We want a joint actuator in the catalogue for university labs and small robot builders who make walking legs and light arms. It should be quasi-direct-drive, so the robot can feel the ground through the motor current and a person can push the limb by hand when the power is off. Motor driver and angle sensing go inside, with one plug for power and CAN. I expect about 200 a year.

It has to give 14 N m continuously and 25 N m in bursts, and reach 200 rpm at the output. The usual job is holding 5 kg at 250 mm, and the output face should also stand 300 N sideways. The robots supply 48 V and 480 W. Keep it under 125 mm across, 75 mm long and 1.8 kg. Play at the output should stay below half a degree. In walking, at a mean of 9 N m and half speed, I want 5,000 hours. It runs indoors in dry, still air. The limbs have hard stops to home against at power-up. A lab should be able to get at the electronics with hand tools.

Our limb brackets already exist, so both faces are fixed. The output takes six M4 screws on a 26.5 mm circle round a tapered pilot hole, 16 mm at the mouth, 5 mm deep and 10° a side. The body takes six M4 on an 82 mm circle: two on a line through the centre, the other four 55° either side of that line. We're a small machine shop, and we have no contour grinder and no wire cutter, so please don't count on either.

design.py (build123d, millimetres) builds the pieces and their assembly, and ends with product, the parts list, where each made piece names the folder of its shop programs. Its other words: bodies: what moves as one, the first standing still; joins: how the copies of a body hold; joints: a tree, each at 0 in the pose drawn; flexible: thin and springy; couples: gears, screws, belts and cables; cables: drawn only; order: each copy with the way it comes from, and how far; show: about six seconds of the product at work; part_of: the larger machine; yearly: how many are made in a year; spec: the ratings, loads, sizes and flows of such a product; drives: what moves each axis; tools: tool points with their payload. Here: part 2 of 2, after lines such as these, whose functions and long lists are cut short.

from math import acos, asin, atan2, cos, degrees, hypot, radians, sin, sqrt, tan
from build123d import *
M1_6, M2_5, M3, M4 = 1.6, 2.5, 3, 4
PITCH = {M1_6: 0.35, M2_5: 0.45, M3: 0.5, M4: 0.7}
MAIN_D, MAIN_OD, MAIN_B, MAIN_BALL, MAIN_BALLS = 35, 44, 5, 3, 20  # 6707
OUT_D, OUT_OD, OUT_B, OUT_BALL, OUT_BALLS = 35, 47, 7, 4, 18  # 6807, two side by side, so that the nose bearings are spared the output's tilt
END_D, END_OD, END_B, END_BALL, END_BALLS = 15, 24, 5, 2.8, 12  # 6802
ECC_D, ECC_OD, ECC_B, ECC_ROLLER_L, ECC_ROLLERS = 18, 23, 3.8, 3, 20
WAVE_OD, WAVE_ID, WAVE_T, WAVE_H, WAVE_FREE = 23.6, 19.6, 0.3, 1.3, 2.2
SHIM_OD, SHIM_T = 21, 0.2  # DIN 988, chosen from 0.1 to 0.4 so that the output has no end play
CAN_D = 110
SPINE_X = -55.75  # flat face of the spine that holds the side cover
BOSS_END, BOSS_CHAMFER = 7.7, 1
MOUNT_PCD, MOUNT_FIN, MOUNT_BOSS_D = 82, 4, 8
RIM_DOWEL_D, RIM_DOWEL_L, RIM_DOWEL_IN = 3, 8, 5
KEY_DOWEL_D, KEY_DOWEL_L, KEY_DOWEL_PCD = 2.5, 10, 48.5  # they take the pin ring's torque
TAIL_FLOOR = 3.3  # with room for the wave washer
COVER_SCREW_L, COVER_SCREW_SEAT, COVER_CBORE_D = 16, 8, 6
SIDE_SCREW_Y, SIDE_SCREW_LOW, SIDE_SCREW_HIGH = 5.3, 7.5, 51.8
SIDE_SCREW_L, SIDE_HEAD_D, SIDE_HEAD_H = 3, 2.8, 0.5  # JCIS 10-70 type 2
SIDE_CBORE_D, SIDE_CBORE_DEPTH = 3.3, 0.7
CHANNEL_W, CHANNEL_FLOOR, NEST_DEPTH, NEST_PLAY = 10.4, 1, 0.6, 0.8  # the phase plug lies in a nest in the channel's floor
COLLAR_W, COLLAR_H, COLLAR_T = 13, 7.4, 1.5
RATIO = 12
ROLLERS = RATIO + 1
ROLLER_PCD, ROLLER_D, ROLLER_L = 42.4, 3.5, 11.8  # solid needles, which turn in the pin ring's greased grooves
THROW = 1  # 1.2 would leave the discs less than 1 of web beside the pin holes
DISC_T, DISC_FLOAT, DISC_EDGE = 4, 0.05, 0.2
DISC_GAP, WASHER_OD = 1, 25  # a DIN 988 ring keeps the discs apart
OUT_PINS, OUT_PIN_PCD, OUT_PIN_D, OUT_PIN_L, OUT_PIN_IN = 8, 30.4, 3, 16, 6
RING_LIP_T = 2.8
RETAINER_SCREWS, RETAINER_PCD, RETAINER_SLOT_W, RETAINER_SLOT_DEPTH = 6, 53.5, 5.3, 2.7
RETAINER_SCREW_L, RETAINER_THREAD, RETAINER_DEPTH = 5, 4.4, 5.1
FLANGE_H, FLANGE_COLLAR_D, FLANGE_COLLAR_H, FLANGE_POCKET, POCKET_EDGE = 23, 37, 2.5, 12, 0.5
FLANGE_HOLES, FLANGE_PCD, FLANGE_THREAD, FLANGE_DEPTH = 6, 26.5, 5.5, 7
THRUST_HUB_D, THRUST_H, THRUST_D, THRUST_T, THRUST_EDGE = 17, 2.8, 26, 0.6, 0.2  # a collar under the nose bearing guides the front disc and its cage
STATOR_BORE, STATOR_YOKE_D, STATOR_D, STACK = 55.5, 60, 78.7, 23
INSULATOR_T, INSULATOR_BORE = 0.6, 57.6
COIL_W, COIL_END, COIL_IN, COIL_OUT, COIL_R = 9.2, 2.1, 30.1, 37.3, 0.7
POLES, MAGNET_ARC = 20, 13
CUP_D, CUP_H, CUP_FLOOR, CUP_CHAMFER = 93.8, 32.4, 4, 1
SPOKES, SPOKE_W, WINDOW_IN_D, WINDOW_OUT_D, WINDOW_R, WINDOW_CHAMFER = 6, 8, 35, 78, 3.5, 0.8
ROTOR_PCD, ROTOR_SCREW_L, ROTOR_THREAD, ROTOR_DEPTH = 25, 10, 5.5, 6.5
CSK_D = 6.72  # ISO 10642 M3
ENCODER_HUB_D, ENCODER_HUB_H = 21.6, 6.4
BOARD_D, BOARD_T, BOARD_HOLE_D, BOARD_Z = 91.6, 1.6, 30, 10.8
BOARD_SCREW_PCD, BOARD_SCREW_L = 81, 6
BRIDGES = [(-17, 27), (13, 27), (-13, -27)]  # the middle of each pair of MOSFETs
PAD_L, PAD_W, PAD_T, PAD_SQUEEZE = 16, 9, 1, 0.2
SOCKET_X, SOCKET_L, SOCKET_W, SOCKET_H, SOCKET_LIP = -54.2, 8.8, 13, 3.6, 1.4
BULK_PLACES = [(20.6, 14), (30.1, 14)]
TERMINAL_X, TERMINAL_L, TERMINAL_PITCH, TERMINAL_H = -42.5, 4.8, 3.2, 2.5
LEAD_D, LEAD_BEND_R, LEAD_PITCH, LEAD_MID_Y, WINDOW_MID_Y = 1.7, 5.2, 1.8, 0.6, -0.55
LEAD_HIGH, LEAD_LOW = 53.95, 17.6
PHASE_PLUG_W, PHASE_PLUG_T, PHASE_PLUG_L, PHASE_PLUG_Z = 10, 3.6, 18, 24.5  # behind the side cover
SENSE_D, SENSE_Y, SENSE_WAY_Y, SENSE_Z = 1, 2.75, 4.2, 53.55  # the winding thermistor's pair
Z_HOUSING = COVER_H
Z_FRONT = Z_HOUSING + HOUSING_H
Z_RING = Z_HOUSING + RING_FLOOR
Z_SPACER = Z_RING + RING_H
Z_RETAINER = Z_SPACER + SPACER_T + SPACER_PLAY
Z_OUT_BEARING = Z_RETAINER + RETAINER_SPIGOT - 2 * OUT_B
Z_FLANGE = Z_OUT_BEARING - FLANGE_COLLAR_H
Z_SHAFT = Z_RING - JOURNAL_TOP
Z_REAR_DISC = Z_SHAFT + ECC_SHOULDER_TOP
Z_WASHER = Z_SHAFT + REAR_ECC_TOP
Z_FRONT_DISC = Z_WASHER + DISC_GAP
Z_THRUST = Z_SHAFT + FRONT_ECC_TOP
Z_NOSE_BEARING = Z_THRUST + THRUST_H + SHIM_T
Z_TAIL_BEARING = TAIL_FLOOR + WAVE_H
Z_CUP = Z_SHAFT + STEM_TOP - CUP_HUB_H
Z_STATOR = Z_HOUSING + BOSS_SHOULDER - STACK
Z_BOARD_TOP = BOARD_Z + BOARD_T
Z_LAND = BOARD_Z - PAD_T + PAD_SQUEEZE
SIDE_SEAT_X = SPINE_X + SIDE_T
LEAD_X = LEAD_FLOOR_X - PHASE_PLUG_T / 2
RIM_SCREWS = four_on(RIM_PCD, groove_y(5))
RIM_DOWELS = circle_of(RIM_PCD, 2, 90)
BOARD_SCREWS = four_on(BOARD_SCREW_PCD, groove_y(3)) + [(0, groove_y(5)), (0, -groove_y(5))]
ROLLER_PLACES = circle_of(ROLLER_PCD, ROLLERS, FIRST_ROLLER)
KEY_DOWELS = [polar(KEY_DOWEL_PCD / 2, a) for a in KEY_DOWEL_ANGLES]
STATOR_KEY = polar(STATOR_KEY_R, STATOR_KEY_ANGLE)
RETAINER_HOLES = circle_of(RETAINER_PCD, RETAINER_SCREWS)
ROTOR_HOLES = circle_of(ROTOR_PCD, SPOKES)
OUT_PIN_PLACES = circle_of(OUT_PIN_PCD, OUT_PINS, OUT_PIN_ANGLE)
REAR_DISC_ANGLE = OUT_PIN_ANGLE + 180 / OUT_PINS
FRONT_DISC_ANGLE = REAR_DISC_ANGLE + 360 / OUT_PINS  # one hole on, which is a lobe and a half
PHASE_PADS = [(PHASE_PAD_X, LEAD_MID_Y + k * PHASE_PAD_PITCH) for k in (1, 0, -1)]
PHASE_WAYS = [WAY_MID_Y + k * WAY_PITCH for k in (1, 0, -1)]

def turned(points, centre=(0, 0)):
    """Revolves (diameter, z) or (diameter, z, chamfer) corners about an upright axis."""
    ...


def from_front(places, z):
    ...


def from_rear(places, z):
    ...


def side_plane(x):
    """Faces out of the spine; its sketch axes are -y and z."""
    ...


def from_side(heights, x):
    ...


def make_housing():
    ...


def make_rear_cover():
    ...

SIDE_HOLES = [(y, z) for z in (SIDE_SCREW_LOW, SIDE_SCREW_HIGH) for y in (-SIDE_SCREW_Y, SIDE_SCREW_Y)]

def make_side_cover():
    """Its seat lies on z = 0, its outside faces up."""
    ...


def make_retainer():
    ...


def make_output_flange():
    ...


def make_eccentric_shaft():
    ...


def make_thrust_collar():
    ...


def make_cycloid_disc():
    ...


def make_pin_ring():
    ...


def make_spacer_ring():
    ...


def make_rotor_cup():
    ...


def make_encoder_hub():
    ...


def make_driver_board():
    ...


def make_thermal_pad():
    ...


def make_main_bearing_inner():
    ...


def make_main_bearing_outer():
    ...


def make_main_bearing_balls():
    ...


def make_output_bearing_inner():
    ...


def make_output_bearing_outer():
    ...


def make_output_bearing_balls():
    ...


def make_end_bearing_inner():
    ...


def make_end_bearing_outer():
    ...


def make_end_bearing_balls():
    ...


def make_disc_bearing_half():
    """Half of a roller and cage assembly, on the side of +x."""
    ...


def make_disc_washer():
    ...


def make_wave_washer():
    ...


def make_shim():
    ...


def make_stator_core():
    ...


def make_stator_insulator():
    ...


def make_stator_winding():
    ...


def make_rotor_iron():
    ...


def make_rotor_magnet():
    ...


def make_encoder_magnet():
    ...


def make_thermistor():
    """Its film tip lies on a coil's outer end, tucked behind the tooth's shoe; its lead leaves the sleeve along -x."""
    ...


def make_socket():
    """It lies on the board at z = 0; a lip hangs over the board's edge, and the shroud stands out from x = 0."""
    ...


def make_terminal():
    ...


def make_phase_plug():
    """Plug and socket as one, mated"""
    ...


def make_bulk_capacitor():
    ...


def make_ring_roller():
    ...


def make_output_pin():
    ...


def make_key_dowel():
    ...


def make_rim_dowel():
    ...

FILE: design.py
def cap_screw(d, length):
    """ISO 4762."""
    head, key = {M2_5: (4.5, 2), M3: (5.5, 2.5)}[d]
    with BuildPart() as screw:
        add(turned([(0, -length), (d, -length, 0.12 * d), (d, 0), (head, 0), (head, d, 0.1 * d), (0, d)]))
        with BuildSketch(Plane.XY.offset(d)):
            RegularPolygon(key / 2, 6, major_radius=False)
        extrude(amount=-0.55 * d, mode=Mode.SUBTRACT)
    return screw.part


def make_retainer_screw():
    return cap_screw(M2_5, RETAINER_SCREW_L)


def make_board_screw():
    return cap_screw(M2_5, BOARD_SCREW_L)


def make_cover_screw():
    return cap_screw(M3, COVER_SCREW_L)


def make_side_screw():
    with BuildPart() as screw:
        add(turned([(0, -SIDE_SCREW_L), (M1_6, -SIDE_SCREW_L, 0.2), (M1_6, 0), (SIDE_HEAD_D, 0), (SIDE_HEAD_D, SIDE_HEAD_H, 0.2), (0, SIDE_HEAD_H)]))
        with BuildSketch(Plane.XY.offset(SIDE_HEAD_H)):
            Rectangle(1.4, 0.35)
            Rectangle(0.35, 1.4)
        extrude(amount=-0.45, mode=Mode.SUBTRACT)
    return screw.part


def make_rotor_screw():
    """ISO 10642."""
    with BuildPart() as screw:
        add(turned([(0, -ROTOR_SCREW_L), (M3, -ROTOR_SCREW_L, 0.3), (M3, (M3 - CSK_D) / 2), (CSK_D, 0), (0, 0)]))
        with BuildSketch():
            RegularPolygon(1, 6, major_radius=False)
        extrude(amount=-1.3, mode=Mode.SUBTRACT)
    return screw.part


if __name__ == "__main__":
    output_inner, output_outer, output_balls = make_output_bearing_inner(), make_output_bearing_outer(), make_output_bearing_balls()
    end_inner, end_outer, end_balls = make_end_bearing_inner(), make_end_bearing_outer(), make_end_bearing_balls()
    disc, cage_half, roller, output_pin = make_cycloid_disc(), make_disc_bearing_half(), make_ring_roller(), make_output_pin()
    insulator, magnet, pad, key_dowel, rim_dowel = make_stator_insulator(), make_rotor_magnet(), make_thermal_pad(), make_key_dowel(), make_rim_dowel()
    retainer_screw, board_screw, cover_screw = make_retainer_screw(), make_board_screw(), make_cover_screw()
    side_screw, rotor_screw, capacitor = make_side_screw(), make_rotor_screw(), make_bulk_capacitor()
    main_seat = Pos(0, 0, Z_RING - MAIN_B)
    output_seats = [Pos(0, 0, Z_OUT_BEARING), Pos(0, 0, Z_OUT_BEARING + OUT_B)]
    end_seats = [Pos(0, 0, Z_NOSE_BEARING), Pos(0, 0, Z_TAIL_BEARING), Pos(0, 0, Z_NOSE_BEARING + END_B)]
    disc_seats = [Pos(0, -THROW, Z_FRONT_DISC + DISC_FLOAT / 2), Pos(0, THROW, Z_REAR_DISC + DISC_FLOAT / 2)]
    assembly = Compound(children=[
        Pos(0, 0, Z_HOUSING) * make_housing(),  # Housing-1
        Pos(0, 0, 0) * make_rear_cover(),  # Rear cover-1
        side_plane(SIDE_SEAT_X).location * make_side_cover(),  # Side cover-1
        Pos(0, 0, Z_RETAINER) * make_retainer(),  # Retainer-1
        Pos(0, 0, Z_FLANGE) * make_output_flange(),  # Output flange-1
        *[place * output_pin for place in from_front(OUT_PIN_PLACES, Z_FLANGE + OUT_PIN_IN - OUT_PIN_L)],  # Output pin
        Pos(0, 0, Z_SHAFT) * make_eccentric_shaft(),  # Eccentric shaft-1
        Pos(0, -THROW, Z_WASHER) * make_disc_washer(),  # Disc washer-1
        Pos(0, 0, Z_THRUST) * make_thrust_collar(),  # Thrust collar-1
        *[place * Rot(0, 0, angle) * disc for place, angle in zip(disc_seats, (FRONT_DISC_ANGLE, REAR_DISC_ANGLE))],  # Cycloid disc
        Pos(0, 0, Z_RING) * make_pin_ring(),  # Pin ring-1
        *[place * roller for place in from_front(ROLLER_PLACES, Z_RING + RING_LIP_T)],  # Ring roller
        *[place * key_dowel for place in from_front(KEY_DOWELS, Z_HOUSING + BOSS_END)],  # Ring dowel
        Pos(*STATOR_KEY, Z_HOUSING + BOSS_END) * key_dowel,  # Stator dowel-1
        Pos(0, 0, Z_SPACER) * make_spacer_ring(),  # Spacer ring-1
        main_seat * make_main_bearing_inner(),  # Main bearing inner ring-1
        main_seat * make_main_bearing_outer(),  # Main bearing outer ring-1
        main_seat * make_main_bearing_balls(),  # Main bearing balls-1
        *[place * output_inner for place in output_seats],  # Output bearing inner ring
        *[place * output_outer for place in output_seats],  # Output bearing outer ring
        *[place * output_balls for place in output_seats],  # Output bearing balls
        *[place * end_inner for place in end_seats],  # End bearing inner ring
        *[place * end_outer for place in end_seats],  # End bearing outer ring
        *[place * end_balls for place in end_seats],  # End bearing balls
        *[place * Pos(0, 0, (DISC_T - ECC_B) / 2) * Rot(0, 0, side) * cage_half for place in disc_seats for side in (0, 180)],  # Disc bearing half
        Pos(0, 0, TAIL_FLOOR) * make_wave_washer(),  # Wave washer-1
        Pos(0, 0, Z_THRUST + THRUST_H) * make_shim(),  # Shim-1
        Pos(0, 0, Z_STATOR) * make_stator_core(),  # Stator core-1
        *[Pos(0, 0, z) * insulator for z in (Z_STATOR + STACK, Z_STATOR - INSULATOR_T)],  # Stator insulator
        Pos(0, 0, Z_STATOR) * make_stator_winding(),  # Stator winding-1
        Pos(-COIL_OUT, SENSE_Y, SENSE_Z) * make_thermistor(),  # Thermistor-1
        Pos(0, 0, Z_CUP) * make_rotor_cup(),  # Rotor cup-1
        Pos(0, 0, Z_CUP + CUP_FLOOR) * make_rotor_iron(),  # Rotor back iron-1
        *[Pos(0, 0, Z_CUP + CUP_FLOOR) * Rot(0, 0, (k + 0.5) * 360 / POLES - MAGNET_ARC / 2) * magnet for k in range(POLES)],  # Rotor magnet
        Pos(0, 0, Z_CUP - ENCODER_HUB_H) * make_encoder_hub(),  # Encoder hub-1
        Pos(0, 0, Z_CUP - ENCODER_HUB_H) * make_encoder_magnet(),  # Encoder magnet-1
        Pos(0, 0, BOARD_Z) * make_driver_board(),  # Driver board-1
        *[place * pad for place in from_front(BRIDGES, Z_LAND)],  # Thermal pad
        Pos(SOCKET_X, 0, Z_BOARD_TOP) * make_socket(),  # Socket-1
        Pos(TERMINAL_X, 0, Z_BOARD_TOP) * make_terminal(),  # Terminal-1
        *[place * capacitor for place in from_front(BULK_PLACES, Z_BOARD_TOP)],  # Bulk capacitor
        Pos(LEAD_X, 0, PHASE_PLUG_Z) * make_phase_plug(),  # Phase plug-1
        side_plane(SIDE_SEAT_X - NEST_DEPTH + PAD_T).location * Pos(0, PHASE_PLUG_Z + PHASE_PLUG_L / 2) * Rot(0, 0, 90) * pad,  # Plug pad-1
        *[place * rim_dowel for place in from_front(RIM_DOWELS, Z_HOUSING + RIM_DOWEL_IN - RIM_DOWEL_L)],  # Cover dowel
        *[place * retainer_screw for place in from_front(RETAINER_HOLES, Z_FRONT - RETAINER_SLOT_DEPTH)],  # Retainer screw
        *[place * rotor_screw for place in from_rear(ROTOR_HOLES, Z_CUP)],  # Rotor screw
        *[place * board_screw for place in from_front(BOARD_SCREWS, Z_BOARD_TOP)],  # Board screw
        *[place * cover_screw for place in from_rear(RIM_SCREWS, COVER_SCREW_SEAT)],  # Cover screw
        *[place * side_screw for place in from_side([SIDE_SCREW_LOW, SIDE_SCREW_HIGH], SPINE_X + SIDE_CBORE_DEPTH)],  # Side screw
    ])


def copies(name, count):
    return [f"{name}-{k + 1}" for k in range(count)]


def bearing(kind, number):
    return [f"{kind} bearing {part}-{number}" for part in ("inner ring", "outer ring", "balls")]


def cage(number):
    return [f"Disc bearing half-{2 * number - k}" for k in (1, 0)]


def bearing_pieces(kind, name, grams):
    return {f"{kind} bearing {part}": {"bought": name, "material": "bearing steel", "finish": "ground steel", "grams": g} for part, g in zip(("inner ring", "outer ring", "balls"), grams)}


def dowel_piece(d, length):
    return {"bought": f"hardened dowel pin {d} m6 x {length}, steel, ISO 8734", "material": "hardened steel, 60 HRC", "finish": "ground steel", "grams": round(d * d * length * 0.0062, 2)}


def upper_way(start_x, z, y, way_y):
    """From the winding over the rotor's rim, through the window and down behind the side cover."""
    return [["frame", [start_x, y, z], [-1, 0, 0]], ["frame", [LEAD_X + LEAD_BEND_R, y, z], [-1, 0, 0]], ["frame", [LEAD_X, y, z - LEAD_BEND_R], [0, 0, -1]],
            ["frame", [LEAD_X, way_y, PHASE_PLUG_Z + PHASE_PLUG_L], [0, 0, -1]]]


def lower_way(way_y, y):
    """On down, and back in over the socket."""
    return [["frame", [LEAD_X, way_y, PHASE_PLUG_Z], [0, 0, -1]], ["frame", [LEAD_X, way_y, LEAD_LOW + LEAD_BEND_R], [0, 0, -1]], ["frame", [LEAD_X + LEAD_BEND_R, y, LEAD_LOW], [1, 0, 0]]]


ALUMINIUM, BRONZE = "aluminium 6061-T6", "phosphor bronze"
STEEL, CASE_STEEL, BEARING_STEEL = "alloy steel 42CrMo4", "case-hardening steel 16MnCr5", "bearing steel 100Cr6"  # the 42CrMo4 is quenched and tempered as sold, 30 HRC
MOTOR = "frameless outer-rotor torque motor 90 x 23, bore 55.5 with keyway, 18 slots, 20 poles, N42SH magnets, 48 V, 0.19 N m/A, 1.5 N m, peak 3.8 N m"
FRONT, REAR = [0, 0, 1], [0, 0, -1]
BOARD_PARTS = ["Socket-1", "Terminal-1", *copies("Bulk capacitor", len(BULK_PLACES))]

product = {
    "name": "Quasi-direct-drive actuator",
    "yearly": 200,
    "part_of": "robot leg or arm",
    "pieces": {
        "Housing": {"folder": "housing", "material": ALUMINIUM, "finish": "#4a4a4c anodised aluminium"},
        "Rear cover": {"folder": "rear_cover", "material": ALUMINIUM, "finish": "#e6e6e6 anodised aluminium"},
        "Side cover": {"folder": "side_cover", "material": ALUMINIUM, "finish": "#77777a anodised aluminium"},
        "Retainer": {"folder": "retainer", "material": ALUMINIUM, "finish": "#e6e6e6 anodised aluminium"},
        "Output flange": {"folder": "output_flange", "material": STEEL, "finish": "nickel"},
        "Eccentric shaft": {"folder": "eccentric_shaft", "material": CASE_STEEL, "finish": "bright steel"},
        "Thrust collar": {"folder": "thrust_collar", "material": BRONZE, "finish": "bronze"},
        "Cycloid disc": {"folder": "cycloid_disc", "material": BEARING_STEEL, "finish": "bright steel"},
        "Pin ring": {"folder": "pin_ring", "material": STEEL, "finish": "bright steel"},
        "Spacer ring": {"folder": "spacer_ring", "material": STEEL, "finish": "bright steel"},
        "Rotor cup": {"folder": "rotor_cup", "material": ALUMINIUM, "finish": "aluminium"},
        "Encoder hub": {"folder": "encoder_hub", "material": ALUMINIUM, "finish": "aluminium"},
        "Driver board": {"folder": "driver_board", "material": "FR4", "finish": "black plastic"},
        "Thermal pad": {"folder": "thermal_pad", "material": "silicone", "finish": "grey rubber"},  # a soft, alumina-filled grade with one sticky face
        "Plug pad": {"folder": "thermal_pad", "material": "silicone", "finish": "grey rubber"},  # squeezed by a quarter, it keeps the plug from rattling in its nest
        **bearing_pieces("Main", "ball bearing 6707 ZZ C3, 35 x 44 x 5", (5.5, 6.8, 2.7)),
        **bearing_pieces("Output", "ball bearing 6807 ZZ C3, 35 x 47 x 7", (10, 13, 6)),
        **bearing_pieces("End", "ball bearing 6802 ZZ, 15 x 24 x 5", (2.2, 3.6, 1.3)),
        "Disc bearing half": {"bought": f"split roller and cage assembly {ECC_D} x {ECC_OD} x 4, {ECC_ROLLERS} rollers, C 5.4 kN, C0 5.4 kN", "material": "bearing steel", "finish": "ground steel", "grams": 1.3},
        "Disc washer": {"bought": f"shim ring {ECC_D} x {WASHER_OD} x {DISC_GAP}, steel, DIN 988", "material": "steel", "finish": "bright steel", "grams": 1.9},
        "Ring roller": {"bought": f"needle roller NRB {ROLLER_D} x {ROLLER_L} G2, DIN 5402", "material": "hardened steel, 60 HRC", "finish": "ground steel", "grams": 0.9},
        "Wave washer": {"bought": f"wave spring washer for bearing 6802, {WAVE_OD} x {WAVE_ID} x {WAVE_T}, free height {WAVE_FREE}, 35 N", "material": "spring steel", "finish": "bright steel",
                        "grams": 0.3, "flexible": True},
        "Shim": {"bought": f"shim ring {END_D} x {SHIM_OD} x {SHIM_T}, steel, DIN 988", "material": "steel", "finish": "bright steel", "grams": 0.3},
        "Stator core": {"bought": MOTOR, "material": "laminated silicon steel", "finish": "steel", "grams": 215},
        "Stator insulator": {"bought": MOTOR, "material": "epoxy laminate", "finish": "#1f8a64 plastic", "grams": 1.1},
        "Stator winding": {"bought": MOTOR, "material": "enamelled copper", "finish": "copper", "grams": 110},
        "Rotor back iron": {"bought": MOTOR, "material": "mild steel", "finish": "nickel", "grams": 191},
        "Rotor magnet": {"bought": MOTOR, "material": "neodymium", "finish": "nickel", "grams": 3.9},
        "Encoder magnet": {"bought": "ring magnet 32 x 20 x 3.5, magnetised across, neodymium", "material": "neodymium", "finish": "#3a46b4 paint", "grams": 13},
        "Thermistor": {"bought": "thin-film NTC thermistor 10k, leaded, 150 C", "material": "epoxy", "finish": "black plastic", "grams": 0.005},
        "Socket": {"bought": "keyed power and CAN board socket, 2 + 2 pins, right angle, 100 V 20 A", "material": "PA6", "finish": "dark grey plastic", "grams": 1.5},
        "Terminal": {"bought": "screw terminal, 3 ways, pitch 3.2, for boards", "material": "PA6", "finish": "grey plastic", "grams": 0.6},
        "Bulk capacitor": {"bought": "electrolytic capacitor 10 uF 100 V, 105 C, surface mount 6.3 x 5.8", "material": "aluminium", "finish": "black paint", "grams": 0.3},
        "Phase plug": {"bought": "keyed wire-to-wire connector pair, 3 power + 2 signal contacts, 100 V 20 A", "material": "PA6", "finish": "black plastic", "grams": 1.8},
        "Output pin": dowel_piece(OUT_PIN_D, OUT_PIN_L),
        "Ring dowel": dowel_piece(KEY_DOWEL_D, KEY_DOWEL_L),
        "Stator dowel": dowel_piece(KEY_DOWEL_D, KEY_DOWEL_L),
        "Cover dowel": dowel_piece(RIM_DOWEL_D, RIM_DOWEL_L),
        # All screws go in with medium threadlocker
        "Retainer screw": {"bought": f"ISO4762 M2.5x{RETAINER_SCREW_L}", "finish": "zinc steel"},
        "Board screw": {"bought": f"ISO4762 M2.5x{BOARD_SCREW_L}"},
        "Cover screw": {"bought": f"ISO4762 M3x{COVER_SCREW_L}"},
        "Side screw": {"bought": f"low pan head screw M1.6x{SIDE_SCREW_L}, cross recess 0, JCIS 10-70 type 2", "material": "steel", "finish": "blackened steel", "grams": 0.06,
                       "threads": [{"male": True, "d": M1_6, "pitch": PITCH[M1_6], "from": [0, 0, 0], "to": [0, 0, -SIDE_SCREW_L]}]},
        "Rotor screw": {"bought": f"ISO10642 M3x{ROTOR_SCREW_L}"},
    },
    "bodies": {
        "frame": ["Housing-1"],
        "output": ["Output flange-1", *copies("Output pin", OUT_PINS), *copies("Output bearing inner ring", 2), *bearing("End", 1)[1:], *bearing("End", 3)[1:]],
        "rotor": ["Eccentric shaft-1", "Disc washer-1", "Thrust collar-1", "Shim-1", "Rotor cup-1", "Rotor back iron-1", *copies("Rotor magnet", POLES), *copies("Rotor screw", SPOKES),
                  "Encoder hub-1", "Encoder magnet-1", "Main bearing inner ring-1", *copies("End bearing inner ring", 3), "End bearing balls-2"],
        "front disc": ["Cycloid disc-1", *cage(1)],
        "rear disc": ["Cycloid disc-2", *cage(2)],
    },
    # The output pins take retaining compound as well as their press
    "joins": [
        ["Stator core-1", "Housing-1", "glue"],
        ["Thermistor-1", "Stator winding-1", "glue"],
        ["Pin ring-1", "Housing-1", "glue"],
        ["Stator dowel-1", "Housing-1", "glue"],
        *[[pin, "Housing-1", "press"] for pin in copies("Ring dowel", 2) + copies("Cover dowel", 2)],
        *[[pin, "Output flange-1", "press"] for pin in copies("Output pin", OUT_PINS)],
        *[[ring, "Retainer-1", "glue"] for ring in copies("Output bearing outer ring", 2)],
        *[[ring, "Output flange-1", "press"] for ring in copies("Output bearing inner ring", 2)],
        ["Main bearing outer ring-1", "Housing-1", "glue"],
        ["Main bearing inner ring-1", "Eccentric shaft-1", "press"],
        ["End bearing outer ring-1", "Output flange-1", "press"],
        ["End bearing outer ring-3", "Output flange-1", "press"],
        ["End bearing inner ring-2", "Eccentric shaft-1", "press"],
        ["Rotor back iron-1", "Rotor cup-1", "glue"],
        *[[magnet, "Rotor back iron-1", "glue"] for magnet in copies("Rotor magnet", POLES)],
        ["Encoder hub-1", "Eccentric shaft-1", "glue"],  # a weak compound, so that it pulls off to free the rotor's screws
        ["Encoder magnet-1", "Encoder hub-1", "glue"],
        *[[part, "Driver board-1", "solder"] for part in BOARD_PARTS],
        *[[pad, "Rear cover-1", "glue"] for pad in copies("Thermal pad", len(BRIDGES))],
        ["Plug pad-1", "Side cover-1", "glue"],
    ],
    "joints": [
        {"name": "output", "type": "hinge", "on": "frame", "moves": "output", "at": [0, 0, Z_OUT_BEARING + OUT_B], "axis": FRONT},
        {"name": "rotor", "type": "hinge", "on": "frame", "moves": "rotor", "at": [0, 0, Z_RING - MAIN_B / 2], "axis": FRONT},
        {"name": "front disc", "type": "hinge", "on": "rotor", "moves": "front disc", "at": [0, -THROW, Z_FRONT_DISC + DISC_T / 2], "axis": FRONT},
        {"name": "rear disc", "type": "hinge", "on": "rotor", "moves": "rear disc", "at": [0, THROW, Z_REAR_DISC + DISC_T / 2], "axis": FRONT},
    ],
    # Twelve lobes roll on thirteen rollers: one turn of the rotor sets each disc back by a lobe, and the discs take the output pins with them.
    "couples": [
        {"follows": "rotor", "drive": "output", "ratio": -RATIO, "between": ["Cycloid disc-1", "Output pin-1"]},
        {"follows": "front disc", "drive": "output", "ratio": ROLLERS, "between": ["Cycloid disc-1", "Output pin-5"]},
        {"follows": "rear disc", "drive": "output", "ratio": ROLLERS, "between": ["Cycloid disc-2", "Output pin-1"]},
    ],
    # In low-friction MoS2 grease 14 N m takes 1.4 N m at the rotor and 25 N m takes 2.8; the peak current leaves a fifth over that.
    "drives": [{"joint": "output", "by": ["Stator core-1", "Rotor back iron-1"], "rated": 14, "peak": 25, "speed": 1200, "brake": False}],
    "tools": [{"on": "Output flange-1", "at": [0, 0, Z_FLANGE + FLANGE_H], "payload_kg": 5}],
    # Rails: 48 V (54.6 V at most), 10 A from the robot's battery through the socket; the robot's fuse guards it and its stop button cuts it.
    #        12 V, 0.3 A from the board's converter, for the gate drivers; 3.3 V, 0.1 A from its regulator, for logic.
    # Braking: the battery takes the power back. Should it be cut off, the controller burns it in the winding from 55 V, and at 57 V its comparator opens the bridge;
    #        the motor's own crest at full speed is 39 V, so nothing more comes in.
    # Motor: three MOSFET half bridges, 25 A at the crest, by the three orange leads (18 AWG, PTFE), which part at the keyed plug behind the side cover.
    #        Over the rotor's rim the leads are bedded in silicone against the front wall
    # Winding thermistor: the controller's ADC, by the thin pair through the same plug and a short tail to the screw terminal.
    # Encoder: the angle chip on the board beside the ring magnet, on SPI. It repeats every 30 degrees of output, so at power-up the robot homes the joint against its limb's stop.
    # CAN: through the socket. There is no brake and no fan.
    "cables": [
        *[{"d": LEAD_D, "finish": "#f07818 plastic", "through": upper_way(-COIL_OUT, LEAD_HIGH, WINDOW_MID_Y + k * LEAD_PITCH, way_y)} for k, way_y in zip((1, 0, -1), PHASE_WAYS)],
        *[{"d": LEAD_D, "finish": "#f07818 plastic", "through": [*lower_way(way_y, (way_y + y) / 2), ["frame", [x - LEAD_BEND_R, y, LEAD_LOW], [1, 0, 0]], ["frame", [x, y, Z_BOARD_TOP], REAR]]}
          for way_y, (x, y) in zip(PHASE_WAYS, PHASE_PADS)],
        {"d": SENSE_D, "finish": "black plastic", "through": upper_way(-COIL_OUT - 2, SENSE_Z, SENSE_Y, SENSE_WAY_Y)},
        {"d": SENSE_D, "finish": "black plastic", "through": [*lower_way(SENSE_WAY_Y, SENSE_WAY_Y), ["frame", [TERMINAL_X, SENSE_WAY_Y, Z_BOARD_TOP + TERMINAL_H], [1, 0, -2]]]},
    ],
    "order": [
        {"put": ["Housing-1"]},
        {"put": [*copies("Ring dowel", 2), "Stator dowel-1", *copies("Cover dowel", 2)], "from": REAR, "travel": 25},
        {"group": "stator", "steps": [{"put": ["Stator core-1", *copies("Stator insulator", 2), "Stator winding-1"]}, {"put": ["Thermistor-1"], "from": FRONT, "travel": 10}]},
        # The stator's long leads go through the window before any glue, and are drawn after it; then they are cut to length and get their half of the plug.
        {"put": ["@stator"], "from": REAR, "travel": 40},
        {"put": bearing("Main", 1), "from": FRONT, "travel": 50},
        {"put": ["Pin ring-1"], "from": FRONT, "travel": 45},
        {"group": "shaft", "steps": [{"put": ["Eccentric shaft-1"]}, *[{"put": [half], "from": [side, 0, 0], "travel": 20} for half, side in zip(cage(2), (1, -1))]]},  # grease holds the halves
        {"put": ["@shaft"], "from": FRONT, "travel": 75},
        {"put": copies("Ring roller", ROLLERS), "from": FRONT, "travel": 40},  # into greased grooves
        {"put": ["Cycloid disc-2"], "from": FRONT, "travel": 40},
        {"put": ["Disc washer-1"], "from": FRONT, "travel": 35},
        *[{"put": [half], "from": FRONT, "travel": 35} for half in cage(1)],
        {"put": ["Cycloid disc-1"], "from": FRONT, "travel": 35},  # its dot one hole on from the rear disc's; all the holes are then seen to line up
        {"put": ["Thrust collar-1"], "from": FRONT, "travel": 30},
        {"put": ["Shim-1"], "from": FRONT, "travel": 30},
        {"put": ["Spacer ring-1"], "from": FRONT, "travel": 30},  # the reducer is greased before it is closed
        {"group": "output", "steps": [{"put": ["Output flange-1"]}, *[{"put": bearing("End", n), "from": REAR, "travel": 15} for n in (3, 1)], {"put": copies("Output pin", OUT_PINS), "from": REAR, "travel": 10},
                                      *[{"put": bearing("Output", n), "from": FRONT, "travel": 25} for n in (1, 2)]]},
        {"put": ["@output"], "from": FRONT, "travel": 40},  # held by its hub, and turned lightly until the pins drop into the holes
        {"put": ["Retainer-1"], "from": FRONT, "travel": 30},
        {"put": copies("Retainer screw", RETAINER_SCREWS), "from": FRONT, "travel": 15},
        {"group": "rotor", "steps": [{"put": ["Rotor cup-1"]}, {"put": ["Rotor back iron-1", *copies("Rotor magnet", POLES)], "from": FRONT, "travel": 35}]},
        {"put": ["@rotor"], "from": REAR, "travel": 60},  # over a guide sleeve on the shaft's tail, against the magnets' pull
        {"put": copies("Rotor screw", SPOKES), "from": REAR, "travel": 35},
        {"group": "encoder", "steps": [{"put": ["Encoder hub-1"]}, {"put": ["Encoder magnet-1"], "from": REAR, "travel": 10}]},
        {"put": ["@encoder"], "from": REAR, "travel": 25},
        {"put": bearing("End", 2), "from": REAR, "travel": 20},
        {"group": "board", "steps": [{"put": ["Driver board-1"]}, {"put": BOARD_PARTS, "from": FRONT, "travel": 10}]},  # the plug's other half is wired to it on the bench
        {"group": "rear", "steps": [{"put": ["Rear cover-1"]}, {"put": ["Wave washer-1"], "from": FRONT, "travel": 20},
                                    {"put": copies("Thermal pad", len(BRIDGES)), "from": FRONT, "travel": 15}, {"put": ["@board"], "from": FRONT, "travel": 15},
                                    {"put": copies("Board screw", len(BOARD_SCREWS)), "from": FRONT, "travel": 15}]},
        {"put": ["@rear"], "from": REAR, "travel": 25},
        {"put": copies("Cover screw", len(RIM_SCREWS)), "from": REAR, "travel": 30},
        {"put": ["Phase plug-1"], "from": [-1, 0, 0], "travel": 10},
        {"group": "side", "steps": [{"put": ["Side cover-1"]}, {"put": ["Plug pad-1"], "from": [1, 0, 0], "travel": 10}]},
        {"put": ["@side"], "from": [-1, 0, 0], "travel": 15},
        {"put": copies("Side screw", len(SIDE_HOLES)), "from": [-1, 0, 0], "travel": 10},
    ],
    "show": [{"move": {"output": 90}, "seconds": 1.5}, {"move": {"output": -90}, "seconds": 2}, {"move": {"output": 270}, "seconds": 2.5, "steady": True}],
    "spec": {
        "grams": 1770,
        "size": [CAN_D / 2 - SPINE_X + COLLAR_T, CAN_D, Z_FLANGE + FLANGE_H],
        "volts": 48,
        "watts": 480,
        "mates": [["Output flange-1", f"PCD {FLANGE_PCD}"], ["Housing-1", f"PCD {MOUNT_PCD}"]],
        "loads": [{"joint": "output", "newton_metres": 14}, {"on": "Output flange-1", "newtons": 300, "way": [1, 0, 0], "at": [0, 0, Z_FLANGE + FLANGE_H]}],
    },
}
